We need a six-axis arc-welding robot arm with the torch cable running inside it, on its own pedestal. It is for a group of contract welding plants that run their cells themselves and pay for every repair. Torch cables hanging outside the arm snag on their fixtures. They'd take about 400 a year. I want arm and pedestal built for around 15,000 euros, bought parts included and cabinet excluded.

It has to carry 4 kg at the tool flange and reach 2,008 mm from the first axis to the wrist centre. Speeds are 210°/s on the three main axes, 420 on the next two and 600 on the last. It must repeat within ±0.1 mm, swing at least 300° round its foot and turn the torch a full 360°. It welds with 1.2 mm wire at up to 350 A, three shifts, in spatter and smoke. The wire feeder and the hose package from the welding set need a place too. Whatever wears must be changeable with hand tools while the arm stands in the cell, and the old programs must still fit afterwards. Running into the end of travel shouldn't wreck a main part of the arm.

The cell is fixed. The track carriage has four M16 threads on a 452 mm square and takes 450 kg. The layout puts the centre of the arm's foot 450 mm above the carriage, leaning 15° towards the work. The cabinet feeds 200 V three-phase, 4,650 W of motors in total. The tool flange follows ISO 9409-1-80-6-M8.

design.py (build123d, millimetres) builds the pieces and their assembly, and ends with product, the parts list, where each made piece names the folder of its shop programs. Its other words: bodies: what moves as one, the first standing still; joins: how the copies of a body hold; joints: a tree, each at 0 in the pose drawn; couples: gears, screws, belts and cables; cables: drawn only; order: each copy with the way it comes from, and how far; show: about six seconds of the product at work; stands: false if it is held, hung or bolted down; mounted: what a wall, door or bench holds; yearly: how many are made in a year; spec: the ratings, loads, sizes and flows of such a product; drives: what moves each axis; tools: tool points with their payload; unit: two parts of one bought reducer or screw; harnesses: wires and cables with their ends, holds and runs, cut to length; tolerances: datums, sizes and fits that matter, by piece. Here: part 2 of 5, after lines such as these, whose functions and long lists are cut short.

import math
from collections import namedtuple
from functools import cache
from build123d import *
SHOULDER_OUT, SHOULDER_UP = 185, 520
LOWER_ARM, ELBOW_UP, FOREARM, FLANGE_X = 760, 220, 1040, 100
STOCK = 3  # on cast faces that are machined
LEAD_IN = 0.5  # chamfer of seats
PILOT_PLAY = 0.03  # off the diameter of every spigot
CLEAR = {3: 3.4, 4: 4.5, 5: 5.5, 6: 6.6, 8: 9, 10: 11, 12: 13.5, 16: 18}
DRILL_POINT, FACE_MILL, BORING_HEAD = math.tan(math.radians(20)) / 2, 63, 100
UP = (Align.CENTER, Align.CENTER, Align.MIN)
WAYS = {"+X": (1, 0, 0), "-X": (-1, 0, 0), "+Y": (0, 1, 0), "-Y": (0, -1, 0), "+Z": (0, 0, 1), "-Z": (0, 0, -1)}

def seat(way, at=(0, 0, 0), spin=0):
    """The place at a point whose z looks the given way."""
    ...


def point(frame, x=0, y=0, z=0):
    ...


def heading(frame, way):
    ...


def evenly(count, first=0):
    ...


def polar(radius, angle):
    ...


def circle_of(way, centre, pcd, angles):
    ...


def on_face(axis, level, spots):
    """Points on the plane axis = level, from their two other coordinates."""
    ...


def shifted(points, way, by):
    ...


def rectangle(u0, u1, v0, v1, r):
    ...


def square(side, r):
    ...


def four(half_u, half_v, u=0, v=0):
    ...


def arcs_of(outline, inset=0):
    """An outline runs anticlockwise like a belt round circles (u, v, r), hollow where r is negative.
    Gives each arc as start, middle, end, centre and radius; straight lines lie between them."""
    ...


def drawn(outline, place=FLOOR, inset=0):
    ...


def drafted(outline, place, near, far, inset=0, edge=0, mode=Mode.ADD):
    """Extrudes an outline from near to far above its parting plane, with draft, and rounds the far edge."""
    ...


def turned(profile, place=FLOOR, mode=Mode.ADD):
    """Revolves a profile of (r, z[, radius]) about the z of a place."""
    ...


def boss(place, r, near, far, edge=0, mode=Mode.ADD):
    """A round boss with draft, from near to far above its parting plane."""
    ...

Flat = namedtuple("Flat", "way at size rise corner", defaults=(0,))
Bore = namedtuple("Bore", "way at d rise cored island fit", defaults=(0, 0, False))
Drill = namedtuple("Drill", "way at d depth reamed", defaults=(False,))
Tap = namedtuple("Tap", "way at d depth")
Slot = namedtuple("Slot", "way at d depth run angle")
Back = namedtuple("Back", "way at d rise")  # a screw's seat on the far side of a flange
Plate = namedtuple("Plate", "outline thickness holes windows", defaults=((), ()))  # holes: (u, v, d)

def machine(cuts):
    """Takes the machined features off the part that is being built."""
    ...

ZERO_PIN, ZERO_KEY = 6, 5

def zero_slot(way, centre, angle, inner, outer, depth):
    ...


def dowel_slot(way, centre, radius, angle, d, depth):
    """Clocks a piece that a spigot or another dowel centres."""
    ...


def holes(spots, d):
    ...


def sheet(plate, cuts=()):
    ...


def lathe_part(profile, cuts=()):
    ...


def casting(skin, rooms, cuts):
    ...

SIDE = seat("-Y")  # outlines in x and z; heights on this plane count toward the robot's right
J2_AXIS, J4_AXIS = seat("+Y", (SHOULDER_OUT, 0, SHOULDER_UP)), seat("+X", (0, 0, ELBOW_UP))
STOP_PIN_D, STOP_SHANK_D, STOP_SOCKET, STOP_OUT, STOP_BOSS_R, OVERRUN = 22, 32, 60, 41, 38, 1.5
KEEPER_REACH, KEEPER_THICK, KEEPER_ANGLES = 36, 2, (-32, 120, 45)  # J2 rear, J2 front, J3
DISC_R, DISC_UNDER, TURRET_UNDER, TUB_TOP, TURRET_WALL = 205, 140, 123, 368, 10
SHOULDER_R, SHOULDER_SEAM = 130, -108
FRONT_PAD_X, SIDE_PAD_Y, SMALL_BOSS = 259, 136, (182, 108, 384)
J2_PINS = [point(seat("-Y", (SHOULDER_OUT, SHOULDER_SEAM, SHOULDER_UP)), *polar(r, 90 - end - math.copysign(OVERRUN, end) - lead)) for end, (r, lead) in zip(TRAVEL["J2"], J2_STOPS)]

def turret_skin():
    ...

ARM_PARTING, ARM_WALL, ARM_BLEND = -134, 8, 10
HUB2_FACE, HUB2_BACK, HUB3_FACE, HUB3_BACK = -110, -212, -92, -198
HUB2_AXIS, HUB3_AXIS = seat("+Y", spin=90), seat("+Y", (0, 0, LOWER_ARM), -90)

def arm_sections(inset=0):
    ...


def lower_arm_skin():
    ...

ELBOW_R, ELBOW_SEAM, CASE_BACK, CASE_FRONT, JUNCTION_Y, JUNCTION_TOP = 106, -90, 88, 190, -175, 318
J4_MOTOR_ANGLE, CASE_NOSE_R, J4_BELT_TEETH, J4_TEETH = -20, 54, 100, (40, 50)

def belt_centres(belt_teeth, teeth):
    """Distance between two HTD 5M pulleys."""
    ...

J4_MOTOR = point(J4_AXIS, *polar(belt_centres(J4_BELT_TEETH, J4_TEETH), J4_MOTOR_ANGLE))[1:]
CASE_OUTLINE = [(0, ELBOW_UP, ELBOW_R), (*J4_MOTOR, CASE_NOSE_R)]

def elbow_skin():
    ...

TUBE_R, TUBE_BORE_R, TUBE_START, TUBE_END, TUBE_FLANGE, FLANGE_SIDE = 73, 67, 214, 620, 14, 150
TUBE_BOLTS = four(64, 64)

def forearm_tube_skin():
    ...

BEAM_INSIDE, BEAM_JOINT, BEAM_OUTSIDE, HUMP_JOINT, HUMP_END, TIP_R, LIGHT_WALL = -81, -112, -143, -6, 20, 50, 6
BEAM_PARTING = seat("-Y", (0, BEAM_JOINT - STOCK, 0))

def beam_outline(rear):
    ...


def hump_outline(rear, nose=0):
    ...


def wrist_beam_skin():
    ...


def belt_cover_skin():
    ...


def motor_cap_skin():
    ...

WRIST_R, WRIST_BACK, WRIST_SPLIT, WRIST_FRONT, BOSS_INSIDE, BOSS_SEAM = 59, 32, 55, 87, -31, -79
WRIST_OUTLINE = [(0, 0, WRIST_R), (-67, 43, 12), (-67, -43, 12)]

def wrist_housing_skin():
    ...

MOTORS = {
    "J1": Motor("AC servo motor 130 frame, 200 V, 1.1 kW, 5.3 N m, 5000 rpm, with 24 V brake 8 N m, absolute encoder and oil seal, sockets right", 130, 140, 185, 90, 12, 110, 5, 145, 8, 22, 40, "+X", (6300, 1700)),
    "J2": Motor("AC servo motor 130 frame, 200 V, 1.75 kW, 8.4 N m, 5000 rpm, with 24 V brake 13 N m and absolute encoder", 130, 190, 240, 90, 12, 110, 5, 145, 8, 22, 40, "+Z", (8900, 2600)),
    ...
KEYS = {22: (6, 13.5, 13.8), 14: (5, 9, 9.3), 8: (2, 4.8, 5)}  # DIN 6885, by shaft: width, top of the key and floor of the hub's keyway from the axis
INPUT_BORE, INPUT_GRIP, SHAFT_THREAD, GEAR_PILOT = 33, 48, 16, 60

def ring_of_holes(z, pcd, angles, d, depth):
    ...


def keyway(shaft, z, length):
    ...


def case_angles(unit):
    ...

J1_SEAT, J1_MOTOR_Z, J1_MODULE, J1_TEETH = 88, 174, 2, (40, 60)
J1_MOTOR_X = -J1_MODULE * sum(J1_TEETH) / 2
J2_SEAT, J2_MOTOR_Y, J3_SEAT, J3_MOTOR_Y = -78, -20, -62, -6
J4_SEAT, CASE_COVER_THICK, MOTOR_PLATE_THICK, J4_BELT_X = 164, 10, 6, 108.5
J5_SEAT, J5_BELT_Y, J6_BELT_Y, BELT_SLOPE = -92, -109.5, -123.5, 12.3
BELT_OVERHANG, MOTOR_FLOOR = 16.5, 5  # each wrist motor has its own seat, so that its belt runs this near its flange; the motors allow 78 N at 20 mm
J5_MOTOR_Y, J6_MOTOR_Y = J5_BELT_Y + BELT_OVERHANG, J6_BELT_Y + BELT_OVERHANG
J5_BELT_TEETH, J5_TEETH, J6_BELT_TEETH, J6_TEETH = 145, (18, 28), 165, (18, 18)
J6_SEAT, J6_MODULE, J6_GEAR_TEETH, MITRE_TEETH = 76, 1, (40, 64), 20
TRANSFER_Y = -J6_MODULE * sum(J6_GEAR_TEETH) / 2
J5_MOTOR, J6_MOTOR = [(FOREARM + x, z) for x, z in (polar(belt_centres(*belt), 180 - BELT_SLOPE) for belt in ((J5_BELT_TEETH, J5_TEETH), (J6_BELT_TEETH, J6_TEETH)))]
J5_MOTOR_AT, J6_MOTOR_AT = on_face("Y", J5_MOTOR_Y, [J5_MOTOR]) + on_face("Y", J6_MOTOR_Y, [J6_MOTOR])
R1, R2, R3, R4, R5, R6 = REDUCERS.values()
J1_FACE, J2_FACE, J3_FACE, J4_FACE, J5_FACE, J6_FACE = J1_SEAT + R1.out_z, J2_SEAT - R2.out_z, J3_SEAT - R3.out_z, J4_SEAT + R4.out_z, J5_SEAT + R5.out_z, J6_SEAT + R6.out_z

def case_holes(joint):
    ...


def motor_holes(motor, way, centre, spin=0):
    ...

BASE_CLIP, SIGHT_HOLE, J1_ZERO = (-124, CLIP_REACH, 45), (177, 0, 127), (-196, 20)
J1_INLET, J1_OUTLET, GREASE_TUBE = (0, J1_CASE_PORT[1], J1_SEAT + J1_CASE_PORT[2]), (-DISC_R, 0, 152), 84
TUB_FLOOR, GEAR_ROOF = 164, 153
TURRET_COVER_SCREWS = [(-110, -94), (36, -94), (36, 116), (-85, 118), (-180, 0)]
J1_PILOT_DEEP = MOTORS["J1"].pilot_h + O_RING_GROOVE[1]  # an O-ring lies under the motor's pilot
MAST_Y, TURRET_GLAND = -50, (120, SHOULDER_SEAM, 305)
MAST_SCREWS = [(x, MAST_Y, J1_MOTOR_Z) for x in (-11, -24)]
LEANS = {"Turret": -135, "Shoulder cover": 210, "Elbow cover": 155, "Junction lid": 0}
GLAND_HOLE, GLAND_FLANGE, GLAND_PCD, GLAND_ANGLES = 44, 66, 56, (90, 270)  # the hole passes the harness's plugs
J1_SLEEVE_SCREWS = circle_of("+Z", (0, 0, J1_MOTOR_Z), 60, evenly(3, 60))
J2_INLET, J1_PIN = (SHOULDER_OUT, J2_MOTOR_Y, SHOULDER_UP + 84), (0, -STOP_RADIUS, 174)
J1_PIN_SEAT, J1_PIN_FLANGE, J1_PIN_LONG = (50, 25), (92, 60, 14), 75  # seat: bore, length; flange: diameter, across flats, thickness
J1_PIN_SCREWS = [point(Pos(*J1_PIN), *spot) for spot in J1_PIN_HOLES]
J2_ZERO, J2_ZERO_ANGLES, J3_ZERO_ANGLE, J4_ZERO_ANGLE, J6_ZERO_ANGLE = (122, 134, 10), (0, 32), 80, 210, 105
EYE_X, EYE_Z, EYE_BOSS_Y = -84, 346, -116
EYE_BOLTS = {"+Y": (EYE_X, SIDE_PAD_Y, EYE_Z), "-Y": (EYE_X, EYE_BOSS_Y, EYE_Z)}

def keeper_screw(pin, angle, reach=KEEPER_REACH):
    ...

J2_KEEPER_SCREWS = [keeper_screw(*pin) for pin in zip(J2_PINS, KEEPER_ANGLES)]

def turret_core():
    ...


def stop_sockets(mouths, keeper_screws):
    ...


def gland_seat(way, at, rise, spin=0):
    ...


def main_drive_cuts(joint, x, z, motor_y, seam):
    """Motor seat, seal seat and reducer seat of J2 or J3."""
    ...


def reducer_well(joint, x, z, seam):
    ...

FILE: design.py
TURRET_CUTS = [
    Bore("-Z", [(0, 0, TURRET_UNDER)], 320, 6, cored=116), Bore("-Z", [(0, 0, DISC_UNDER)], 2 * DISC_R + 4, DISC_UNDER - TURRET_UNDER, island=308),
    Bore("-Z", [(0, 0, J1_FACE)], R1.out, J1_FACE - TURRET_UNDER, cored=116, fit=True),
    Bore("-Z", [(0, 0, GEAR_ROOF)], 114, STOCK, cored=40), Bore("-Z", [(0, 0, GEAR_ROOF)], 130, GEAR_ROOF - J1_FACE, cored=110),
    Bore("-Z", [(0, 0, GEAR_ROOF + 8)], 80, 8, cored=40, fit=True), Bore("-Z", [(0, 0, GEAR_ROOF + 12)], 64, 4, cored=40), Bore("-Z", [(0, 0, J1_MOTOR_Z + 4)], 50, 13, cored=40),
    Tap("-Z", circle_of("+Z", (0, 0, J1_FACE), R1.out_pcd, R1.out_angles), R1.out_screw, 24), Drill("-Z", [(*J1_ZERO, DISC_UNDER)], ZERO_PIN, 33, True),
    Flat("-Z", shifted([J1_PIN], "-Z", J1_PIN_SEAT[1]), (88, 54), J1_PIN[2] - J1_PIN_SEAT[1] - TURRET_UNDER, 10),  # room for the pin to bend
    Bore("-Z", shifted([J1_PIN], "+Z", 1), J1_PIN_SEAT[0], J1_PIN_SEAT[1] + 1, fit=True), Tap("-Z", shifted(J1_PIN_SCREWS, "-Z", J1_PIN_SEAT[1]), 10, J1_PIN_SEAT[1] + 3),
    Flat("+Z", [(-74, 12, TUB_TOP)], (248, 300), 8, FACE_MILL / 2), Tap("+Z", on_face("Z", TUB_TOP, TURRET_COVER_SCREWS), 5, 9),
    Bore("+Z", [(J1_MOTOR_X, 0, J1_FACE + 5)], 88, J1_MOTOR_Z + STOCK - J1_FACE - 5), Flat("+Z", [(-63, 0, J1_MOTOR_Z)], (206, 158), STOCK, FACE_MILL / 2),
    Bore("+Z", [(J1_MOTOR_X, 0, J1_MOTOR_Z - J1_PILOT_DEEP)], MOTORS["J1"].pilot, J1_PILOT_DEEP, fit=True),
    Tap("+Z", motor_holes(MOTORS["J1"], "+Z", (J1_MOTOR_X, 0, J1_MOTOR_Z)), 8, 16), Tap("+Z", J1_SLEEVE_SCREWS, 3, 6), Tap("+Z", MAST_SCREWS, 6, 12),
    Bore("-Y", [(SHOULDER_OUT, SHOULDER_SEAM, SHOULDER_UP)], 270, STOCK, cored=216), Flat("-Y", [(175, SHOULDER_SEAM, 400)], (260, 180), STOCK, 10),
    Flat("-Y", [(SHOULDER_OUT + 31, SHOULDER_SEAM, 630)], (40, 66), STOCK), *gland_seat("-Y", TURRET_GLAND, STOCK, LEANS["Turret"]),
    *main_drive_cuts("J2", SHOULDER_OUT, SHOULDER_UP, J2_MOTOR_Y, SHOULDER_SEAM), *(zero_slot("-Y", (SHOULDER_OUT, SHOULDER_SEAM, SHOULDER_UP), a, *J2_ZERO) for a in J2_ZERO_ANGLES),
    Bore("-Y", J2_PINS[1:], 60, STOCK), Bore("-Y", [keeper_screw(J2_PINS[1], KEEPER_ANGLES[1], 27)], 44, STOCK), *stop_sockets(J2_PINS, J2_KEEPER_SCREWS), Tap("+Y", [J2_INLET], 6, 21),
    Flat("+Y", [(-44, SIDE_PAD_Y, 328)], (160, 96), STOCK, 10), Tap("+Y", [(-8, SIDE_PAD_Y, z) for z in (305, 345)], 6, 10),
    Bore("-Y", [EYE_BOLTS["-Y"]], 38, STOCK), *(Tap(way, [at], 12, 24) for way, at in EYE_BOLTS.items())]
J1_PIN_PAD = Flat("-Y", [(0, -109, J1_PIN[2] + 11)], (118, 22), 82, 10)  # the niche's floor
TURRET_FRONT_HOLES = [Tap("+X", [(FRONT_PAD_X, y, 311) for y in (2, 38)], 8, 14),
                      Tap("+Y", [SMALL_BOSS], 8, 12), Tap("-X", [J1_OUTLET], 8, 12), Drill("-X", [J1_OUTLET], 6, 64)]


def turret_body():
    with BuildPart() as body:
        add(turret_skin())
        boss(seat("-Y", (TURRET_GLAND[0], 0, TURRET_GLAND[2])), GLAND_FLANGE / 2 + 3, 100, STOCK - SHOULDER_SEAM)
        drafted([(*J2_PINS[1][::2], 31), (*J2_KEEPER_SCREWS[1][::2], 13)], SIDE, 5, STOCK - SHOULDER_SEAM)
        boss(seat("-Y", (EYE_X, 0, EYE_Z)), 19, 100, STOCK - EYE_BOSS_Y)
        add(reducer_well("J2", SHOULDER_OUT, SHOULDER_UP, SHOULDER_SEAM), mode=Mode.SUBTRACT)
    return body.part


def make_turret():
    return casting(turret_body(), [turret_core()], [*TURRET_CUTS, J1_PIN_PAD, *TURRET_FRONT_HOLES])


HUB2_FLOOR, HUB3_FLOOR, HUB2_MOUTH, HUB3_MOUTH = -142, -120, 78, 66
ARM_COVER_ANGLES, ARM_EARTH, ARM_TIE = evenly(6, 30), (0, HUB2_FLOOR, -38), (0, -156, LOWER_ARM - 125)
# The old grease of J2 and J3 leaves by a groove in the seat and a drilling between two bolts, to a plug on the back of the hub's rim.
Outlet = namedtuple("Outlet", "face centre angle groove rim")
ARM_OUTLETS = {"J2": Outlet(J2_FACE, (0, (J2_FACE + HUB2_FLOOR) / 2, 0), 195, 37, 128), "J3": Outlet(J3_FACE, (0, (J3_FACE + HUB3_FLOOR) / 2, LOWER_ARM), 157.5, 27, 104)}
WAYS |= {j: heading(SIDE * Rot(0, 0, outlet.angle), "+X") for j, outlet in ARM_OUTLETS.items()}
OUTLET_MOUTHS = {j: shifted([outlet.centre], j, outlet.rim) for j, outlet in ARM_OUTLETS.items()}


@cache
def lower_arm_core():
    with BuildPart() as core:
        loft(arm_sections(ARM_WALL))
        for axis, r in ((HUB2_AXIS, 122), (HUB3_AXIS, 101)):
            turned([(0, -260), (r, -260), (r, -60), (0, -60)], axis, Mode.SUBTRACT)
        extrude(drawn(rectangle(-56, 56, -194, -150, 14), Pos(0, 0, 40)), 95, dir=(0, 0, 1))
        extrude(drawn(rectangle(-46, 46, -180, -128, 14), Pos(0, 0, LOWER_ARM - 115)), 80, dir=(0, 0, 1))
        turned([(0, HUB2_FLOOR - STOCK), (116, HUB2_FLOOR - STOCK, 8), (96, HUB2_BACK + 13, 6), (HUB2_MOUTH, HUB2_BACK + 13), (HUB2_MOUTH, HUB2_BACK - STOCK), (HUB2_MOUTH - 3, -255), (0, -255)], HUB2_AXIS)
        turned([(0, HUB3_FLOOR - STOCK), (94, HUB3_FLOOR - STOCK, 8), (93, -152, 14), (82, HUB3_BACK + 13, 5), (HUB3_MOUTH, HUB3_BACK + 13), (HUB3_MOUTH, HUB3_BACK - STOCK), (HUB3_MOUTH - 3, -240), (0, -240)], HUB3_AXIS)
        web = seat("-Y", ARM_TIE)  # with a slot for the harness's tie
        extrude(drawn(rectangle(9, 95, -18, 18, 6), web) - drawn(rectangle(17, 31, -9, 9, 4), web), 4, both=True, mode=Mode.SUBTRACT)
    return core.part


def arm_hub_cuts(z, unit, face, output, floor, back, mouth, r, cover):
    return [Bore("+Y", [(0, face, z)], 2 * r + 4, STOCK, cored=unit.out - 12),
            Bore("+Y", [(0, output, z)], unit.out - 8, STOCK), Bore("+Y", [(0, output, z)], unit.out, face - output, cored=unit.out - 16, fit=True),
            Bore("+Y", circle_of("+Y", (0, floor - 1, z), unit.out_pcd, unit.out_angles), CLEAR[unit.out_screw], output - floor + 1),
            Bore("-Y", [(0, back, z)], 2 * mouth + 52, STOCK, cored=2 * mouth - 4), Bore("-Y", [(0, floor, z)], 2 * mouth - 10, STOCK),
            Tap("-Y", circle_of("-Y", (0, back, z), 2 * mouth + 18, [a + LEANS[cover] for a in ARM_COVER_ANGLES]), 5, 9)]


LOWER_ARM_CUTS = [Flat("+Y", [(0, -162, -138.5)], (64, 24), 55, 10),  # takes off the gate
                  *arm_hub_cuts(0, R2, HUB2_FACE, J2_FACE, HUB2_FLOOR, HUB2_BACK, HUB2_MOUTH, 128, "Shoulder cover"),
                  *arm_hub_cuts(LOWER_ARM, R3, HUB3_FACE, J3_FACE, HUB3_FLOOR, HUB3_BACK, HUB3_MOUTH, 104, "Elbow cover"),
                  Tap("-Y", [ARM_EARTH], 5, 8.5), *(Slot("+Y", shifted([(0, o.face, o.centre[2])], j, o.groove / 2), 10, o.face - o.centre[1] + 4.2, o.groove, -o.angle) for j, o in ARM_OUTLETS.items()),
                  *(zero_slot("+Y", (0, HUB2_FACE, 0), a, *J2_ZERO) for a in J2_ZERO_ANGLES), zero_slot("+Y", (0, HUB3_FACE, LOWER_ARM), J3_ZERO_ANGLE, 95, 122, 4),
                  Tap("+Y", on_face("Y", -112.4, [(40, 226), (2, 226)]) + on_face("Y", -99.2, [(10, 573), (-20, 561)]), 6, 11)]  # for the user's cable brackets
ARM_EDGE_HOLES = [Tap("+X", [(88.6, -116, 545)], 6, 7), *(cut for j, o in ARM_OUTLETS.items() for cut in (Tap(j, OUTLET_MOUTHS[j], 10, 14), Drill(j, OUTLET_MOUTHS[j], 8, o.rim - o.groove)))]


def lower_arm_body():
    with BuildPart() as body:
        add(lower_arm_skin())
        for axis, unit, face, output in ((HUB2_AXIS, R2, HUB2_FACE, J2_FACE), (HUB3_AXIS, R3, HUB3_FACE, J3_FACE)):
            turned([(0, output + STOCK), (unit.out / 2 - 4, output + STOCK, 3), (unit.out / 2 - 3, face + STOCK), (0, face + STOCK)], axis, Mode.SUBTRACT)
    return body.part


def make_lower_arm():
    return casting(lower_arm_body(), [lower_arm_core()], LOWER_ARM_CUTS + ARM_EDGE_HOLES)


CASE_SCREWS = [*(point(J4_AXIS, *polar(ELBOW_R - 9, a))[1:] for a in (40, 90, 140, 220, 285)), point(seat("+X", (0, *J4_MOTOR)), *polar(45, J4_MOTOR_ANGLE))[1:]]
JUNCTION_MIDDLE = 139
JUNCTION_GLAND, ELBOW_GLAND = (JUNCTION_MIDDLE, 267), (JUNCTION_MIDDLE, -118, JUNCTION_TOP)
JUNCTION_HOLES = four(33, 42)
JUNCTION_SCREWS = [(JUNCTION_GLAND[0] + u, JUNCTION_GLAND[1] + v) for u, v in JUNCTION_HOLES]
J3_PIN, J3_INLET = point(SIDE, *polar(153, 45), -ELBOW_SEAM), (0, J3_MOTOR_Y, -74)
J3_PIN_AXIS = SIDE * Pos(*J3_PIN[::2])
NECK_POCKET = [(111, 41, 7), (125, 64, 7), (99, 61, 7)]  # cores out the neck under the stop pin's boss


@cache
def elbow_core():
    with BuildPart() as core:
        extrude(drawn(CASE_OUTLINE, seat("+X", (CASE_BACK - 40, 0, 0)), 8), J4_SEAT - CASE_BACK + 20, dir=(1, 0, 0))
        fillet(core.faces().sort_by(Axis.X)[-1].edges(), 5)
        turned([(0, 130), (38, 130), (38, CASE_FRONT - 8, 14), (0, CASE_FRONT - 8)], seat("+X", (0, *J4_MOTOR)))
        for y, z in CASE_SCREWS:
            turned([(0, CASE_BACK - 4), (8, CASE_BACK - 4), (8, CASE_BACK + 28, 6), (0, CASE_BACK + 28)], seat("+X", (0, y, z)), Mode.SUBTRACT)
        boss(J3_PIN_AXIS, 30, 12, -ELBOW_SEAM, mode=Mode.SUBTRACT)
        turned([(0, 130), (66, 130), (66, J4_SEAT + STOCK), (85, J4_SEAT + STOCK, 3), (85, CASE_FRONT + 40), (0, CASE_FRONT + 40)], J4_AXIS)
    return core.part


def elbow_body():
    mouth = seat("+Y", (0, JUNCTION_Y - STOCK, 0))
    with BuildPart() as junction:
        drafted([(x, -z, r) for x, z, r in rectangle(103, 175, 222, JUNCTION_TOP - 10, 10)][::-1], mouth, 0, 120, edge=4)
        turned([(0, 60), (ELBOW_R + 1, 60), (ELBOW_R + 1, 220), (0, 220)], J4_AXIS, Mode.SUBTRACT)
        for x, z in JUNCTION_SCREWS:
            turned([(0, 0), (6, 0), (9, 125), (0, 125)], mouth * Pos(x, -z), Mode.SUBTRACT)
    with BuildPart() as body:
        add(elbow_skin())
        boss(J3_PIN_AXIS, STOP_BOSS_R + 2, 0, STOCK - ELBOW_SEAM, 5)
        add(junction.part, mode=Mode.SUBTRACT)
        drafted(NECK_POCKET, seat("-Y", (0, ELBOW_SEAM - STOCK, 0)), 0, -86, edge=4, mode=Mode.SUBTRACT)
        add(reducer_well("J3", 0, 0, ELBOW_SEAM), mode=Mode.SUBTRACT)
    return body.part


ELBOW_CUTS = [
    Flat("-Y", [(38, ELBOW_SEAM, 20)], (330, 282), STOCK, 10), *main_drive_cuts("J3", 0, 0, J3_MOTOR_Y, ELBOW_SEAM), Tap("+Y", [J3_INLET], 6, 21),
    *stop_sockets([J3_PIN], [keeper_screw(J3_PIN, KEEPER_ANGLES[2])]), zero_slot("-Y", (0, ELBOW_SEAM, 0), -J3_ZERO_ANGLE, 93, 110, 4),
    Flat("-Y", [(JUNCTION_MIDDLE, JUNCTION_Y, 268)], (96, 116), STOCK), Tap("-Y", on_face("Y", JUNCTION_Y, JUNCTION_SCREWS), 4, 10),
    Flat("+X", [(CASE_FRONT, 38, ELBOW_UP)], (290, 212), 6),
    Bore("+X", [(J4_SEAT, 0, ELBOW_UP)], R4.od + 3, CASE_FRONT - J4_SEAT, cored=130), Bore("+X", [(J4_SEAT - 22, 0, ELBOW_UP)], R4.body, 22, cored=130, fit=True),
    Tap("+X", case_holes("J4"), R4.screw, 13), zero_slot("+X", (CASE_FRONT, 0, ELBOW_UP), J4_ZERO_ANGLE, 86, 110, 3),
    Flat("-X", [(CASE_BACK, 92, ELBOW_UP + 4)], (202, 224), 7, FACE_MILL / 2), Tap("-X", on_face("X", CASE_BACK, CASE_SCREWS), 6, 13),
    Flat("+Z", [(138, 0, ELBOW_UP + ELBOW_R - 0.8)], (136, 30), 7, 10),  # takes off the gate
    *gland_seat("+Z", ELBOW_GLAND, 5)]
COVER_RECESS = Bore("-X", [(CASE_BACK, 0, ELBOW_UP)], 2 * ELBOW_R + 2, 21)  # in the stop pin's boss
CASE_SLOPE = J4_MOTOR_ANGLE + math.degrees(math.acos((ELBOW_R - CASE_NOSE_R) / belt_centres(J4_BELT_TEETH, J4_TEETH)))
WAYS["slope"] = (0, *polar(1, CASE_SLOPE))
CASE_TOP_TAPS = [Tap("slope", [point(J4_AXIS * Rot(0, 0, CASE_SLOPE), ELBOW_R, -58, x) for x in (118, 170)], 6, 11),
                 Tap("slope", [point(J4_AXIS * Rot(0, 0, CASE_SLOPE), ELBOW_R, 4, 103)], 4, 6)]  # for the user's fittings


def make_elbow_housing():
    return casting(elbow_body(), [elbow_core()], [COVER_RECESS, *ELBOW_CUTS, *CASE_TOP_TAPS])


HUB_SPIGOT, TUBE_SPIGOT, SPIGOT_HIGH, BACK_CUTTER, BACK_REACH = 138, 142, 3, 70, 112.5
TUBE_DOWEL_R, TUBE_DOWEL_ANGLE = 82, -55
TUBE_DOWEL = polar(TUBE_DOWEL_R, TUBE_DOWEL_ANGLE)


@cache
def forearm_tube_core():
    return lathe_part([(0, TUBE_START - 60), (TUBE_BORE_R, TUBE_START - 60), (TUBE_BORE_R, TUBE_END + 60), (0, TUBE_END + 60)]).moved(seat("+X"))


FOREARM_TUBE_CUTS = [
    Bore("-X", [(TUBE_START, 0, 0)], 220, 4, cored=130), Bore("-X", [(TUBE_START + 5, 0, 0)], HUB_SPIGOT, 5, cored=130, fit=True),
    Drill("-X", on_face("X", TUBE_START, TUBE_BOLTS), CLEAR[10], TUBE_FLANGE + 5), Back("-X", circle_of("-X", (TUBE_START + TUBE_FLANGE, 0, 0), 2 * BACK_REACH, evenly(4, 45)), BACK_CUTTER, 6),
    Bore("+X", [(TUBE_END + SPIGOT_HIGH, 0, 0)], 220, 4, cored=130), Bore("+X", [(TUBE_END, 0, 0)], 220, SPIGOT_HIGH, island=TUBE_SPIGOT - PILOT_PLAY, fit=True),
    Tap("+X", on_face("X", TUBE_END, TUBE_BOLTS[:2]), 10, TUBE_FLANGE + 6), Drill("+X", on_face("X", TUBE_END, TUBE_BOLTS[2:]), CLEAR[10], TUBE_FLANGE + 5),
    Back("+X", circle_of("+X", (TUBE_END - TUBE_FLANGE, 0, 0), 2 * BACK_REACH, (135, 225)), BACK_CUTTER, 6),
    Drill("-X", [(TUBE_START, *TUBE_DOWEL)], 6, 10, True), Drill("+X", [(TUBE_END, *TUBE_DOWEL)], 6, 10, True)]


def make_forearm_tube():
    return casting(forearm_tube_skin(), [forearm_tube_core()], FOREARM_TUBE_CUTS)


BELT_COVER_SCREWS = [(633, 103), (790, 105), (930, 70), (1081, 0), (1005, -31), (850, 5), (720, -38), (633, -69)]
MOTOR_CAP_SCREWS, MOTOR_CAP_LUGS = [(654, 104), (772, 98), (704, 39)], [(-12, 12), (12, 12), (0, -16)]
J5_MOTOR_SCREWS, J6_MOTOR_SCREWS = (shifted(motor_holes(MOTORS["Wrist"], "-Y", at), "-Y", MOTOR_FLOOR) for at in (J5_MOTOR_AT, J6_MOTOR_AT))
HUMP_CABLE, GROMMET_HOLE, TORCH_BORE, WRIST_MOTOR_SLIDE = (-30, 46), 20, 56, 4
BEAM_EARTH = ((J5_MOTOR[0] + J6_MOTOR[0]) / 2, J5_MOTOR_Y, 86)


@cache
def wrist_beam_rooms():
    deep = BEAM_JOINT - STOCK - BEAM_INSIDE + LIGHT_WALL
    with BuildPart() as belts:
        drafted(beam_outline(TUBE_END), BEAM_PARTING, 0, deep, LIGHT_WALL, 3)
        floor = seat("-Y", (0, BEAM_INSIDE, 0))
        for outline, y in ((rectangle(600, 800, 22, 130, 20), J5_MOTOR_Y), (rectangle(648, 717, 49, 130, 14), J6_MOTOR_Y)):  # the motors' seats
            drafted(outline, floor, 0, BEAM_INSIDE - y + MOTOR_FLOOR + STOCK, mode=Mode.SUBTRACT)
        boss(floor * Pos(FOREARM, 0), TIP_R - 2, 0, 21, mode=Mode.SUBTRACT)
        for x, z in BELT_COVER_SCREWS:
            boss(floor * Pos(x, z), 7, 0, 40, mode=Mode.SUBTRACT)
    with BuildPart() as duct:
        drafted(hump_outline(TUBE_END + 24), seat("-Y", (0, HUMP_JOINT + STOCK, 0)), 0, HUMP_JOINT - J5_MOTOR_Y, LIGHT_WALL, 3)
        drafted(rectangle(-22, 22, -19.5, 19.5, 9), seat("-Y", J6_MOTOR_AT) * Pos(0, 0, -20), 0, 20 - STOCK, edge=3)
        for (x, z), lug in zip(MOTOR_CAP_SCREWS, MOTOR_CAP_LUGS):
            drafted([(0, 0, 6.5), (*lug, 16)], seat("-Y", (x, J5_MOTOR_Y, z)), 0, -95, mode=Mode.SUBTRACT)
    return belts.part, duct.part


WRIST_BEAM_CUTS = [
    Flat("-Y", [(852, BEAM_JOINT, 16)], (486, 208), STOCK), Tap("-Y", on_face("Y", BEAM_JOINT, BELT_COVER_SCREWS), 4, 11),
    Slot("-Y", shifted(J5_MOTOR_SCREWS, "-Y", STOCK), 10.5, STOCK, WRIST_MOTOR_SLIDE, -BELT_SLOPE),
    *(Slot("-Y", spots, CLEAR[4], MOTOR_FLOOR + 1, WRIST_MOTOR_SLIDE, -BELT_SLOPE) for spots in (J5_MOTOR_SCREWS, J6_MOTOR_SCREWS)),  # the motors slide to tension their belts
    Tap("-Y", [(BEAM_EARTH[0], BEAM_JOINT, BEAM_EARTH[2])], 5, J5_MOTOR_Y - BEAM_JOINT + 2),
    Bore("+Y", [(FOREARM, J5_SEAT, 0)], R5.od + 2, BEAM_INSIDE - J5_SEAT), Bore("+Y", [(FOREARM, J5_SEAT - 11, 0)], R5.body, 11, fit=True), Tap("+Y", case_holes("J5"), R5.screw, 11),
    Flat("+Y", [(719.5, HUMP_JOINT, 72)], (150, 110), STOCK, 8), Tap("+Y", on_face("Y", HUMP_JOINT, MOTOR_CAP_SCREWS), 4, 11),
    Flat("+Y", [J5_MOTOR_AT], (48, 43), STOCK, 8), Flat("+Y", [J6_MOTOR_AT], (49, 44), J5_MOTOR_Y - J6_MOTOR_Y + STOCK, 10),
    *(Slot("+Y", [at], 30.2, depth, WRIST_MOTOR_SLIDE, BELT_SLOPE) for at, depth in ((J5_MOTOR_AT, MOTOR_FLOOR + STOCK + 1), (J6_MOTOR_AT, MOTOR_FLOOR + STOCK + 0.3))),
    Flat("+Y", shifted([BEAM_EARTH], "-Z", 12), (34, 50), STOCK, 8), zero_slot("+Y", (FOREARM, BEAM_INSIDE, 0), 180, 38, 70, 2.5),
    Flat("-X", [(TUBE_END, -18, 16)], (200, 208), 7), Bore("-X", [(TUBE_END + SPIGOT_HIGH + 0.5, 0, 0)], TUBE_SPIGOT, SPIGOT_HIGH + 0.5, fit=True),
    Bore("-X", [(TUBE_END + 34, 0, 0)], TORCH_BORE, 31), Drill("-X", [(TUBE_END + 3.5, *HUMP_CABLE)], GROMMET_HOLE, 34), dowel_slot("-X", (TUBE_END, 0, 0), TUBE_DOWEL_R, -TUBE_DOWEL_ANGLE, 6, 9),
    Drill("-X", on_face("X", TUBE_END, TUBE_BOLTS[:2]), CLEAR[10], TUBE_FLANGE + 6), Tap("-X", on_face("X", TUBE_END, TUBE_BOLTS[2:]), 10, 21.5),
    Back("-X", circle_of("-X", (TUBE_END + TUBE_FLANGE, 0, 0), 2 * BACK_REACH, (45, -45)), BACK_CUTTER, 6)]


def make_wrist_beam():
    return casting(wrist_beam_skin(), wrist_beam_rooms(), WRIST_BEAM_CUTS)


COVER_WALL, COVER_GRIP = 4, 12


@cache
def belt_cover_room():
    with BuildPart() as room:
        drafted(beam_outline(TUBE_END + 1), seat("-Y", (0, BEAM_JOINT + STOCK, 0)), 0, BEAM_JOINT + STOCK - BEAM_OUTSIDE - COVER_WALL, COVER_WALL + 0.5, 8)
        for x, z in BELT_COVER_SCREWS:
            boss(seat("+Y", (x, BEAM_OUTSIDE, z)), 10.5, 0, 37, mode=Mode.SUBTRACT)
    return room.part


BELT_COVER_CUTS = [Flat("+Y", [(855, BEAM_JOINT, 16)], (478, 208), STOCK), Drill("+Y", on_face("Y", BEAM_JOINT, BELT_COVER_SCREWS), CLEAR[4], COVER_GRIP + 1),
                   Bore("-Y", on_face("Y", BEAM_JOINT - COVER_GRIP, BELT_COVER_SCREWS), 8, BEAM_JOINT - COVER_GRIP - BEAM_OUTSIDE)]


def make_belt_cover():
    return casting(belt_cover_skin(), [belt_cover_room()], BELT_COVER_CUTS)

@cache
def motor_cap_room():
    with BuildPart() as room:
        drafted(hump_outline(TUBE_END + 24), seat("-Y", (0, HUMP_JOINT - STOCK, 0)), 0, HUMP_JOINT - STOCK - HUMP_END + COVER_WALL, COVER_WALL + 1.5, 7)
        for (x, z), lug in zip(MOTOR_CAP_SCREWS, MOTOR_CAP_LUGS):
            drafted([(0, 0, 7.5), (*lug, 12)], seat("-Y", (x, HUMP_END, z)), 0, 32, mode=Mode.SUBTRACT)
    return room.part


MOTOR_CAP_CUTS = [Flat("-Y", [(714, HUMP_JOINT, 72)], (146, 90), STOCK), Drill("-Y", on_face("Y", HUMP_JOINT, MOTOR_CAP_SCREWS), CLEAR[4], COVER_GRIP + 1),
                  Bore("+Y", on_face("Y", HUMP_JOINT + COVER_GRIP, MOTOR_CAP_SCREWS), 8, HUMP_END - HUMP_JOINT - COVER_GRIP)]


def make_motor_cap():
    return casting(motor_cap_skin(), [motor_cap_room()], MOTOR_CAP_CUTS)


GEAR_FLOOR, SLEEVE_D, SLEEVE_START, SLEEVE_END, KNUCKLE_SEAT = 41, 24, 19, 40.5, -60
SMALL_BEARING, BEARING_SEAT_R = (8, 16, 5), 7.995  # sealed ball bearing 688 with C3 clearance; a seat that grips it is 16 M7
J6_HOUSING_SCREWS, WRIST_DOWELS = [polar(51, 45), polar(51, -45), (-67, 43), (-67, -43)], [(0, 51), (0, -51)]
KNUCKLE_SCREWS = circle_of("+Y", (0, KNUCKLE_SEAT, 0), R5.out_pcd, R5.out_angles)
WRIST_CAP_SCREWS = [polar(25, a) for a in (32, 180, -32)]
# The sleeve's flange is screwed down on a shim, and a shim ring lies behind the other mitre gear: both are picked to set the mesh.
SLEEVE_FLANGE_X, SLEEVE_FLANGE_R, SLEEVE_FLATS, SLEEVE_HOLES, SHIM = 37, 29, 34, [(0, -25), (0, 25)], 0.5
SLEEVE_SCREWS, WRIST_BLANKS = [(TRANSFER_Y + y, z) for y, z in SLEEVE_HOLES], [(44, WRIST_R - 4, z) for z in (-5, 5)]
J6_TIP_R = [J6_MODULE * (teeth / 2 + 1) for teeth in J6_GEAR_TEETH]
WRIST_HOUSING_CUTS = [
    Flat("+X", [(WRIST_SPLIT, -12, 0)], (150, 124), STOCK),
    Bore("+X", [(GEAR_FLOOR, 0, 0)], 78, WRIST_SPLIT - GEAR_FLOOR), Bore("+X", [(GEAR_FLOOR, TRANSFER_Y, 0)], 2 * J6_TIP_R[0] + 3, WRIST_SPLIT - GEAR_FLOOR),
    Flat("+X", [(SLEEVE_FLANGE_X - SHIM, TRANSFER_Y, 0)], (SLEEVE_FLATS + 2, 2 * SLEEVE_FLANGE_R + 2), WRIST_SPLIT - SLEEVE_FLANGE_X + SHIM, 6), Tap("+X", on_face("X", SLEEVE_FLANGE_X - SHIM, SLEEVE_SCREWS), 3, 8),
    Bore("+X", [(GEAR_FLOOR - 6, 0, 0)], 45, 6, fit=True), Bore("+X", [(WRIST_BACK - 1, 0, 0)], 38, 4),
    Bore("+X", [(4, TRANSFER_Y, 0)], SLEEVE_D, GEAR_FLOOR - 4, fit=True),
    Tap("+X", on_face("X", WRIST_SPLIT, J6_HOUSING_SCREWS), 4, 11), Drill("+X", on_face("X", WRIST_SPLIT, WRIST_DOWELS), 4, 8, True),
    Flat("-Y", [(4, BOSS_SEAM, 0)], (112, 110), 5), Bore("-Y", [(0, J5_FACE, 0)], R5.out, J5_FACE - BOSS_SEAM, fit=True), Bore("-Y", [(0, BOSS_INSIDE - 9, 0)], 26, BOSS_INSIDE - 9 - J5_FACE),
    Drill("-Y", shifted(KNUCKLE_SCREWS, "-Y", KNUCKLE_SEAT - J5_FACE), CLEAR[4], KNUCKLE_SEAT - J5_FACE + 1),
    Bore("-Y", [(0, BOSS_INSIDE - 2, 0)], SMALL_BEARING[1], 7, fit=True), Bore("-Y", [(0, BOSS_INSIDE + 4, 0)], 13, 6), zero_slot("-Y", (0, BOSS_SEAM, 0), 180, 34, 50, 3),
    Flat("+Y", [(-14, BOSS_INSIDE, 0)], (92, 120), 4, 10), Bore("+Y", KNUCKLE_SCREWS, 8, BOSS_INSIDE - KNUCKLE_SEAT),
    Flat("+Y", [(*WRIST_BLANKS[0][:2], 0)], (10, 21), 5, 4), Tap("+Y", WRIST_BLANKS, 4, 7.5)]
KNUCKLE_TAPS = [Tap("+Y", on_face("Y", BOSS_INSIDE, WRIST_CAP_SCREWS), 3, 6)]


def make_wrist_housing():
    return casting(wrist_housing_skin(), [], WRIST_HOUSING_CUTS + KNUCKLE_TAPS)


# ================================================================ gears, pulleys and shafts
def gear_teeth(module, teeth, z0, z1):
    """Cuts the gaps of an involute spur gear, 20 degrees, with a tooth on x."""
    pitch, flank = module * teeth / 2, []
    base = pitch * math.cos(math.radians(20))
    involute = lambda r: math.tan(math.acos(base / r)) - math.acos(base / r)
    root, low, tip = pitch - 1.25 * module, max(base, pitch - 1.25 * module), pitch + 1.2 * module
    for r in (low, (low + tip) / 2, tip):
        flank.append(polar(r, math.degrees(math.pi / 2 / teeth + BACKLASH * module / 2 / pitch - involute(pitch) + involute(r))))
    foot, other = (flank[0][0] * root / low, flank[0][1] * root / low), [(x, -y) for x, y in flank]
    with BuildPart() as gap:
        with BuildSketch(Plane.XY.offset(z0)):
            with BuildLine():
                ThreePointArc(*flank)
                ThreePointArc(*other)
                Line(flank[2], other[2])
                Polyline(flank[0], *([foot, (foot[0], -foot[1])] if low > root else []), other[0])
            make_face()
        extrude(amount=z1 - z0)
    with PolarLocations(0, teeth, 180 / teeth):
        add(gap.part, mode=Mode.SUBTRACT)


# The spur pairs reach 17.6 m/s (J1) and 10 m/s (J6): each comes with its reducer, case hardened and ground.
BACKLASH = 0.05  # of the module
J1_TOOTH_BAND = (8, 24)  # above the reducer's face
GEAR_SPIGOT_R = (GEAR_PILOT - PILOT_PLAY) / 2
CENTRE_GEAR = [(26, -3), (GEAR_SPIGOT_R - LEAD_IN, -3), (GEAR_SPIGOT_R, LEAD_IN - 3), (GEAR_SPIGOT_R, 0), (41.5, 0), (42, 0.5), (42, 8), (62, 8), (62, 24), (30, 24), (30, 36), (29, 38), (26, 38)]
CENTRE_GEAR_HOLES = circle_of("+Z", (0, 0, 17), R1.hub[1], evenly(R1.hub[2]))
CENTRE_GEAR_CUTS = [Bore("+Z", CENTRE_GEAR_HOLES, 10, 7), Drill("+Z", CENTRE_GEAR_HOLES, CLEAR[5], 18)]
PINION_BAND, PINION_LOCK = (17, 33), 8
J1_PINION = [(11, 0.5), (11.5, 0), (22.5, 0), (23, 0.5), (23, PINION_BAND[0]), (42, PINION_BAND[0]), (42, PINION_BAND[1]), (11.5, PINION_BAND[1]), (11, PINION_BAND[1] - 0.5)]
J1_PINION_CUTS = [Tap("+X", [(23, 0, PINION_LOCK)], 6, 11)]


def make_j1_centre_gear():
    with BuildPart() as gear:
        turned(CENTRE_GEAR)
        gear_teeth(J1_MODULE, J1_TEETH[1], *J1_TOOTH_BAND)
        machine(CENTRE_GEAR_CUTS)
    return gear.part


def make_j1_pinion():
    with BuildPart() as gear:
        turned(J1_PINION)
        gear_teeth(J1_MODULE, J1_TEETH[0], *PINION_BAND)
        keyway(22, 0, PINION_BAND[1])
        machine(J1_PINION_CUTS)
    return gear.part


J6_GEAR_X, J6_GEAR_WIDE, MITRE_FRONT = 42.5, 9.5, 8
# Both mitre gears, the J6 pinion and the cross shaft's pulley are keyed. They and the bearings' inner rings slide on, and a screw in each shaft end clamps
# its stack against a shoulder. Three outer rings are pressed in beforehand; the one in the wrist housing slides, and lets the cross shaft float.
JOURNAL_R = 3.996  # 8 g5
KEY_LONG, END_GAP, END_THREAD, END_WASHER, PULLEY_RECESS = 10, 0.5, 9, (11, 2), 3
J6_GEAR = [(18.5, 0), (J6_TIP_R[1], 0), (J6_TIP_R[1], J6_GEAR_WIDE), (28.3, J6_GEAR_WIDE), (28, J6_GEAR_WIDE - 0.3), (28, 7.5), (18.5, 7.5)]
J6_GEAR_HOLES = circle_of("+Z", (0, 0, 3.5), R6.hub[1], evenly(R6.hub[2]))
J6_GEAR_CUTS = [Bore("-Z", J6_GEAR_HOLES, 6.5, 3.5), Drill("-Z", J6_GEAR_HOLES, CLEAR[3], 5)]
TRANSFER_END, TRANSFER_HEAD = MITRE_FRONT + END_GAP, J6_GEAR_X + J6_GEAR_WIDE
J6_PINION = [(4, SLEEVE_END), (5.2, SLEEVE_END), (5.2, J6_GEAR_X), (J6_TIP_R[0], J6_GEAR_X), (J6_TIP_R[0], TRANSFER_HEAD), (4 + LEAD_IN, TRANSFER_HEAD), (4, TRANSFER_HEAD - LEAD_IN)]
TRANSFER_SHAFT = [(0, TRANSFER_END), (3.5, TRANSFER_END), (JOURNAL_R, TRANSFER_END + LEAD_IN), (JOURNAL_R, TRANSFER_HEAD), (6, TRANSFER_HEAD), (6, TRANSFER_HEAD + 1.5), (0, TRANSFER_HEAD + 1.5)]
BEARING_SLEEVE = [(BEARING_SEAT_R, SLEEVE_START), (11.5, SLEEVE_START), (11.985, SLEEVE_START + 0.5), (11.985, SLEEVE_FLANGE_X), (SLEEVE_FLANGE_R, SLEEVE_FLANGE_X), (SLEEVE_FLANGE_R, SLEEVE_END), (BEARING_SEAT_R, SLEEVE_END),
                  (BEARING_SEAT_R, SLEEVE_END - 5), (6.5, SLEEVE_END - 5), (6.5, SLEEVE_START + 5), (BEARING_SEAT_R, SLEEVE_START + 5)]
BEARING_SLEEVE_CUTS = [Flat("+Z", [(side * (SLEEVE_FLATS / 2 + 8), 0, SLEEVE_FLANGE_X - 0.5) for side in (-1, 1)], (16, 62), SLEEVE_END - SLEEVE_FLANGE_X + 0.5, 5),
                       Drill("+Z", on_face("Z", SLEEVE_END, SLEEVE_HOLES), CLEAR[3], 4.5)]
SLEEVE_SHIM = Plate(rectangle(-SLEEVE_FLATS / 2, SLEEVE_FLATS / 2, -SLEEVE_FLANGE_R, SLEEVE_FLANGE_R, 12), SHIM, [*holes(SLEEVE_HOLES, 3.6), (0, 0, SLEEVE_D + 1)])
MITRE_BACK = SLEEVE_START - TRANSFER_Y
CROSS_BEARINGS, CROSS_STACK_END = (34.5, 106), PULLEY_RECESS - J6_BELT_Y  # along -y
CROSS_START, CROSS_END = CROSS_BEARINGS[0] + END_GAP, CROSS_STACK_END - END_GAP
CROSS_SHAFT = [(0, CROSS_START), (3.5, CROSS_START), (JOURNAL_R, CROSS_START + LEAD_IN), (JOURNAL_R, MITRE_BACK + SHIM), (5, MITRE_BACK + SHIM), (5, CROSS_BEARINGS[1]),
               (JOURNAL_R, CROSS_BEARINGS[1]), (JOURNAL_R, CROSS_END - LEAD_IN), (3.5, CROSS_END), (0, CROSS_END)]
TRANSFER_KEY, PINION_KEY = SLEEVE_START - 0.2 - KEY_LONG / 2, (SLEEVE_END + TRANSFER_HEAD) / 2
CROSS_KEYS = TRANSFER_KEY - TRANSFER_Y, CROSS_END - 0.8 - KEY_LONG / 2
CROSS_SPACER, TRANSFER_SPACER = MITRE_FRONT - TRANSFER_Y - CROSS_BEARINGS[0] - SMALL_BEARING[2], SLEEVE_END - SLEEVE_START - 2 * SMALL_BEARING[2]  # the second matches the sleeve's rib within 0.02


def key_seats(middles, length=KEY_LONG):
    width, top, _ = KEYS[8]
    return Slot("+X", [(4, 0, z) for z in middles], width, 4 + width - top, length - width, 90)


TRANSFER_SHAFT_CUTS, TRANSFER_SHAFT_TAPS = [key_seats([TRANSFER_KEY - 1], KEY_LONG + 2), key_seats([PINION_KEY])], [Tap("-Z", [(0, 0, TRANSFER_END)], 3, END_THREAD)]
CROSS_SHAFT_CUTS, CROSS_SHAFT_TAPS = [key_seats(CROSS_KEYS)], [Tap("-Z", [(0, 0, CROSS_START)], 3, END_THREAD), Tap("+Z", [(0, 0, CROSS_END)], 3, END_THREAD)]


def make_j6_gear():
    with BuildPart() as gear:
        turned(J6_GEAR)
        gear_teeth(J6_MODULE, J6_GEAR_TEETH[1], 0, J6_GEAR_WIDE)
        machine(J6_GEAR_CUTS)
    return gear.part


def make_j6_pinion():
    with BuildPart() as gear:
        turned(J6_PINION)
        gear_teeth(J6_MODULE, J6_GEAR_TEETH[0], J6_GEAR_X, TRANSFER_HEAD)
        keyway(8, SLEEVE_END, TRANSFER_HEAD - SLEEVE_END)
    return gear.part


def make_transfer_shaft():
    return lathe_part(TRANSFER_SHAFT, TRANSFER_SHAFT_CUTS + TRANSFER_SHAFT_TAPS)


def make_bearing_sleeve():
    return lathe_part(BEARING_SLEEVE, BEARING_SLEEVE_CUTS)


def make_sleeve_shim():
    return sheet(SLEEVE_SHIM)


def make_cross_shaft():
    return lathe_part(CROSS_SHAFT, CROSS_SHAFT_CUTS + CROSS_SHAFT_TAPS)


def make_mitre_gear():
    """Stock mitre gear, module 1, 20 teeth; the apex of its cones is the origin."""
    gap = [(8.4, -2.9), (10, -4.9), (11.8, -8.1), (11.8, 8.1), (10, 4.9), (8.4, 2.9)]
    with BuildPart() as gear:
        turned([(4, MITRE_FRONT), (6.2, MITRE_FRONT), (7.5, 6.7), (10.7, 9.3), (8.5, 11.5), (8.5, 18), (6.3, 18), (5.3, SLEEVE_START), (4, SLEEVE_START)])
        cutter = Solid.make_loft([Wire.make_polygon([(*polar(r * f, a), 10 * f) for r, a in gap]) for f in (0.6, 1.2)], ruled=True)
        with PolarLocations(0, MITRE_TEETH, 180 / MITRE_TEETH):
            add(cutter, mode=Mode.SUBTRACT)
        keyway(8, MITRE_FRONT, SLEEVE_START - MITRE_FRONT)
    return gear.part


# HTD 5M. Belt: back and land from the pitch line; its tooth's height, radius and root fillet. Pulley: its groove's depth, radius, flank angle and tip radius.
BELT_WIDE, BELT_BACK, BELT_LAND, TOOTH_HIGH, TOOTH_R, TOOTH_FILLET = 9, 1.17, 0.57, 2.06, 1.49, 0.43
GROOVE_DEEP, GROOVE_R, GROOVE_FLANK, GROOVE_TIP = 2.16, 1.56, 7, 0.48


def pulley_r(teeth):
    return 5 * teeth / math.tau - BELT_LAND


def groove_arcs(teeth, inset=0):
    """The groove on x: the round tip before it, its bottom and the tip after it, each as start, middle, end, centre and radius."""
    flank, tips, deep = math.radians(GROOVE_FLANK), pulley_r(teeth) - GROOVE_TIP, pulley_r(teeth) - GROOVE_DEEP + GROOVE_R
    half = math.degrees(flank + math.asin((GROOVE_R + GROOVE_TIP - deep * math.sin(flank)) / tips))
    before, bottom, _ = arcs_of([(*polar(tips, half), -GROOVE_TIP), (deep, 0, GROOVE_R), (*polar(tips, -half), -GROOVE_TIP)], inset)
    centre, r = Vector(before[3]), before[4]
    start = centre - centre.normalized() * r
    middle = centre - (start + Vector(before[2]) - centre * 2).normalized() * r
    tip = [(start.X, start.Y), (middle.X, middle.Y), before[2], before[3]]
    return (*tip, r), bottom, (*[(tip[k][0], -tip[k][1]) for k in (2, 1, 0, 3)], r)


def pulley_grooves(teeth, z0, z1, phase=0):
    before, bottom, after = groove_arcs(teeth)
    with BuildPart() as groove:
        with BuildSketch(Plane.XY.offset(z0)):
            with BuildLine():
                for arc in (before, bottom, after):
                    ThreePointArc(*arc[:3])
                Line(before[2], bottom[0])
                Line(bottom[2], after[0])
                Polyline(after[2], *[(u + 1, v) for u, v in (after[2], before[0])], before[0])
            make_face()
        extrude(amount=z1 - z0, dir=(0, 0, 1))
    with PolarLocations(0, teeth, phase):
        add(groove.part, mode=Mode.SUBTRACT)


PULLEY_FACE = 11
J4_PULLEY = [(23, 0), (pulley_r(J4_TEETH[1]), 0), (pulley_r(J4_TEETH[1]), PULLEY_FACE), (42, PULLEY_FACE), (42, 15), (32.3, 15), (32, 14.7), (32, 13), (23, 13)]
J4_PULLEY_CUTS = [Drill("-Z", circle_of("+Z", (0, 0, 0), R4.hub[1], evenly(R4.hub[2])), CLEAR[4], 14)]
J5_PULLEY = [(6.5, 0), (pulley_r(J5_TEETH[1]), 0), (pulley_r(J5_TEETH[1]), PULLEY_FACE), (16.3, PULLEY_FACE), (16, PULLEY_FACE - 0.3), (16, 9), (8.3, 9),
             (BEARING_SEAT_R, 8.7), (BEARING_SEAT_R, 4), (6.5, 4)]
J5_PULLEY_HOLES = circle_of("+Z", (0, 0, 3.2), R5.hub[1], evenly(R5.hub[2]))
J5_PULLEY_CUTS = [Bore("-Z", J5_PULLEY_HOLES, 6.5, 3.2), Drill("-Z", J5_PULLEY_HOLES, CLEAR[3], 7)]


def make_j4_pulley():
    with BuildPart() as pulley:
        turned(J4_PULLEY)
        pulley_grooves(J4_TEETH[1], 0, PULLEY_FACE)
        machine(J4_PULLEY_CUTS)
    return pulley.part


def make_j5_pulley():
    with BuildPart() as pulley:
        turned(J5_PULLEY)
        pulley_grooves(J5_TEETH[1], 0, PULLEY_FACE)
        machine(J5_PULLEY_CUTS)
    return pulley.part


PULLEY_LOCK = 9.5


def make_stock_pulley(teeth, bore, hub, hub_end, flanges, phase=0, recess=0):
    """Keyed pulley with a set screw, or with a recess for an end washer; z = 0 is the middle of the belt. A single flange is on the hub's side."""
    r = pulley_r(teeth)
    far_side = [(r + 2.5, -6), (r + 2.5, -5), (r, -5)] if flanges == 2 else [(r - LEAD_IN, -6), (r, LEAD_IN - 6)]
    with BuildPart() as pulley:
        turned([(bore / 2, -6), *far_side, (r, 5), (r + 2.5, 5), (r + 2.5, 6), (hub, 6), (hub, hub_end - 0.4), (bore / 2 + 1.7, hub_end - 0.4), (bore / 2 + 1.3, hub_end), (bore / 2, hub_end)])
        pulley_grooves(teeth, -5 if flanges == 2 else -6, 5, phase)
        keyway(bore, -6, hub_end + 6)
        if recess:
            ring_of_holes(-6, 0, [0], END_WASHER[0] + 1, 6 - recess)
        else:
            with Locations(seat("+X", (0, 0, PULLEY_LOCK))):
                Cylinder(2, r, align=UP, mode=Mode.SUBTRACT)
    return pulley.part


def belt_layout(belt_teeth, teeth):
    r1, r2 = (5 * n / math.tau for n in teeth)
    centres = belt_centres(belt_teeth, teeth)
    lean = math.asin((r1 - r2) / centres)
    return r1, r2, centres, lean, centres * math.cos(lean)


def belt_phases(belt_teeth, teeth):
    """The angle of a groove on each of the two pulleys."""
    r1, r2, _, lean, run = belt_layout(belt_teeth, teeth)
    return math.degrees(math.pi / 2 - lean + 2.5 / r1) % (360 / teeth[0]), math.degrees(math.pi / 2 - lean - (2.5 - run) % 5 / r2) % (360 / teeth[1])


def make_belt(belt_teeth, teeth):
    r1, r2, centres, a, run = belt_layout(belt_teeth, teeth)

    def along(s, h):
        wrap = r2 * (math.pi - 2 * a)
        if s < run:
            return (r1 + h) * math.sin(a) + s * math.cos(a), (r1 + h) * math.cos(a) - s * math.sin(a)
        if s < run + wrap:
            return centres + (r2 + h) * math.sin(a + (s - run) / r2), (r2 + h) * math.cos(a + (s - run) / r2)
        s -= run + wrap
        if s < run:
            return centres + (r2 + h) * math.sin(a) - s * math.cos(a), -(r2 + h) * math.cos(a) - s * math.sin(a)
        return (r1 + h) * math.sin(a - (s - run) / r1), -(r1 + h) * math.cos(a - (s - run) / r1)

    crown, reach = TOOTH_HIGH - TOOTH_R, TOOTH_R + TOOTH_FILLET
    root = math.sqrt(reach ** 2 - (crown - TOOTH_FILLET) ** 2)
    side = [(root * TOOTH_R / reach, crown - (crown - TOOTH_FILLET) * TOOTH_R / reach), (root - TOOTH_FILLET / math.sqrt(2), TOOTH_FILLET * (1 - 1 / math.sqrt(2))), (root, 0)]
    tooth = [*((-u, h) for u, h in side[::-1]), (0, TOOTH_HIGH), *side]
    rows = [[along(5 * k + 2.5 + u, -BELT_LAND - h) for u, h in tooth] for k in range(belt_teeth)]
    inside = Wire([edge for p, following in zip(rows, rows[1:] + rows) for edge in (*(Edge.make_three_point_arc(*p[k:k + 3]) for k in (0, 2, 4)), Edge.make_line(p[-1], following[0]))])
    with BuildPart() as belt:
        back = drawn([(0, 0, r1 + BELT_BACK), (centres, 0, r2 + BELT_BACK)]).outer_wire()
        extrude(Face(back, [inside]).translate((0, 0, -BELT_WIDE / 2)), BELT_WIDE, dir=(0, 0, 1))
    return belt.part


# ================================================================ milled and turned housings
HUB_BACK, HUB_SEAT = J4_FACE - 3, 11
HUB_THICK = TUBE_START - HUB_BACK
HUB_PLATE = Plate(square(FLANGE_SIDE, 14), HUB_THICK + 4)
HUB_HOLES = circle_of("+Z", (0, 0, HUB_SEAT + 2), R4.out_pcd, R4.out_angles)
HUB_CUTS = [Bore("+Z", [(0, 0, HUB_THICK)], 222, 4, island=HUB_SPIGOT - PILOT_PLAY, fit=True), Bore("+Z", [(0, 0, HUB_SEAT + 2)], 122, HUB_THICK + 2 - HUB_SEAT),
            Bore("+Z", [(0, 0, 2)], 50, HUB_SEAT), Drill("+Z", HUB_HOLES, CLEAR[6], 11), Tap("+Z", on_face("Z", HUB_THICK, TUBE_BOLTS), 10, HUB_THICK + 3),
            Bore("-Z", [(0, 0, 3)], R4.out, 3, fit=True), zero_slot("-Z", (0, 0, 0), -J4_ZERO_ANGLE, 70, 92, 3), dowel_slot("+Z", (0, 0, HUB_THICK), TUBE_DOWEL_R, TUBE_DOWEL_ANGLE, 6, 9)]
J6_HOUSING_PLATE = Plate(WRIST_OUTLINE, WRIST_FRONT - WRIST_SPLIT)
J6_LEDGE, J5_STOP, J5_BUFFER = J6_SEAT - WRIST_SPLIT, (BOSS_SEAM, -22, 23.5), (14, 14)  # the buffer meets the wrist beam's edges
J6_HOUSING_CUTS = [Bore("+Z", [(0, 0, J6_LEDGE)], R6.od + 1, WRIST_FRONT - J6_SEAT), Bore("+Z", [(0, 0, -1)], R6.body, J6_LEDGE + 1, fit=True),
                   Tap("+Z", circle_of("+Z", (0, 0, J6_LEDGE), R6.pcd, case_angles(R6)), R6.screw, 8),
                   Bore("+Z", on_face("Z", 12, J6_HOUSING_SCREWS[:2]), 8, J6_HOUSING_PLATE.thickness - 12), Bore("+Z", on_face("Z", 12, J6_HOUSING_SCREWS[2:]), 8, J6_HOUSING_PLATE.thickness - 12),
                   Drill("+Z", on_face("Z", 12, J6_HOUSING_SCREWS), CLEAR[4], 13), Drill("-Z", on_face("Z", 0, WRIST_DOWELS[:1]), 4, 8, True),
                   Slot("-Z", on_face("Z", 0, WRIST_DOWELS[1:]), 4, 8, 1, 90), zero_slot("+Z", (0, 0, J6_HOUSING_PLATE.thickness), J6_ZERO_ANGLE, 51, 64, 6)]
J6_HOUSING_SIDE_HOLES = [Tap("-X", [J5_STOP], 6, 13)]
TOOL_PCD, TOOL_RIM_R, TOOL_RECESS_R, TOOL_STEP = 80, 49.985, 25, FLANGE_X - 6  # ISO 9409-1-80-6-M8: rim 100 h8, recess 50 H7, pin hole 8 H7
FLANGE_BACK, CENTRE_TUBE_R = J6_FACE - 2, 17.5
TOOL_FLANGE = [(CENTRE_TUBE_R, J6_FACE + 0.3), (CENTRE_TUBE_R + 0.3, J6_FACE), (R6.out / 2, J6_FACE), (R6.out / 2, FLANGE_BACK + 0.3), (R6.out / 2 + 0.3, FLANGE_BACK), (45, FLANGE_BACK), (45, J6_FACE),
               (53.5, J6_FACE), (54, J6_FACE + 0.5), (54, TOOL_STEP), (TOOL_RIM_R, TOOL_STEP), (TOOL_RIM_R, FLANGE_X - LEAD_IN), (TOOL_RIM_R - LEAD_IN, FLANGE_X),
               (TOOL_RECESS_R + LEAD_IN, FLANGE_X), (TOOL_RECESS_R, FLANGE_X - LEAD_IN), (TOOL_RECESS_R, TOOL_STEP), (CENTRE_TUBE_R, TOOL_STEP)]
TOOL_PIN_ANGLE, ADAPTER_PIN_ANGLE = 90, 30
TOOL_SCREWS, TOOL_PIN, ADAPTER_PIN = [polar(TOOL_PCD / 2, a) for a in evenly(6)], polar(TOOL_PCD / 2, TOOL_PIN_ANGLE), polar(TOOL_PCD / 2, ADAPTER_PIN_ANGLE)
TOOL_FLANGE_HOLES = circle_of("+Z", (0, 0, J6_FACE + 5), R6.out_pcd, R6.out_angles)
TOOL_FLANGE_CUTS = [Bore("+Z", TOOL_FLANGE_HOLES, 8, FLANGE_X - J6_FACE - 5), Drill("+Z", TOOL_FLANGE_HOLES, CLEAR[4], 6), Tap("+Z", on_face("Z", FLANGE_X, TOOL_SCREWS), 8, 17),
                    Drill("+Z", [(*TOOL_PIN, FLANGE_X)], 8, 10.5, True), zero_slot("-Z", (0, 0, J6_FACE), -J6_ZERO_ANGLE, 51, 58, 4)]
CENTRE_TUBE = [(15, 33), (CENTRE_TUBE_R - 0.6, 33), (CENTRE_TUBE_R, 34.5), (CENTRE_TUBE_R, J6_FACE - 5), (CENTRE_TUBE_R + 0.8, J6_FACE - 4), (CENTRE_TUBE_R + 0.8, J6_FACE),
               (CENTRE_TUBE_R + 0.02, J6_FACE), (CENTRE_TUBE_R + 0.02, TOOL_STEP - 0.6), (CENTRE_TUBE_R - 0.3, TOOL_STEP), (15, TOOL_STEP)]
STOP_NECK_R, STOP_SHANK_R, J1_SPIGOT_R = STOP_PIN_D / 2, STOP_SHANK_D / 2 - PILOT_PLAY, J1_PIN_SEAT[0] / 2 - PILOT_PLAY  # both slide in, greased
STOP_PIN = [(0, -STOP_SOCKET), (STOP_SHANK_R - 1, -STOP_SOCKET), (STOP_SHANK_R, 1 - STOP_SOCKET), (STOP_SHANK_R, 0), (STOP_NECK_R + 1.5, 0), (STOP_NECK_R, KEEPER_THICK),
            (STOP_NECK_R, STOP_OUT - 1), (STOP_NECK_R - 1, STOP_OUT), (0, STOP_OUT)]
STOP_KEEPER = Plate([(0, 0, 20), (KEEPER_REACH, 0, 9)], KEEPER_THICK, [(0, 0, STOP_PIN_D + 4), (KEEPER_REACH, 0, CLEAR[6])])
J1_STOP_PIN = [(0, -J1_PIN_LONG), (STOP_NECK_R - 1, -J1_PIN_LONG), (STOP_NECK_R, 1 - J1_PIN_LONG), (STOP_NECK_R, -15), (STOP_NECK_R + 2, -12), (J1_SPIGOT_R - 1, -12), (J1_SPIGOT_R, -11), (J1_SPIGOT_R, 0),
               (J1_PIN_FLANGE[0] / 2, 0), (J1_PIN_FLANGE[0] / 2, J1_PIN_FLANGE[2] - 1), (J1_PIN_FLANGE[0] / 2 - 1, J1_PIN_FLANGE[2]), (0, J1_PIN_FLANGE[2])]
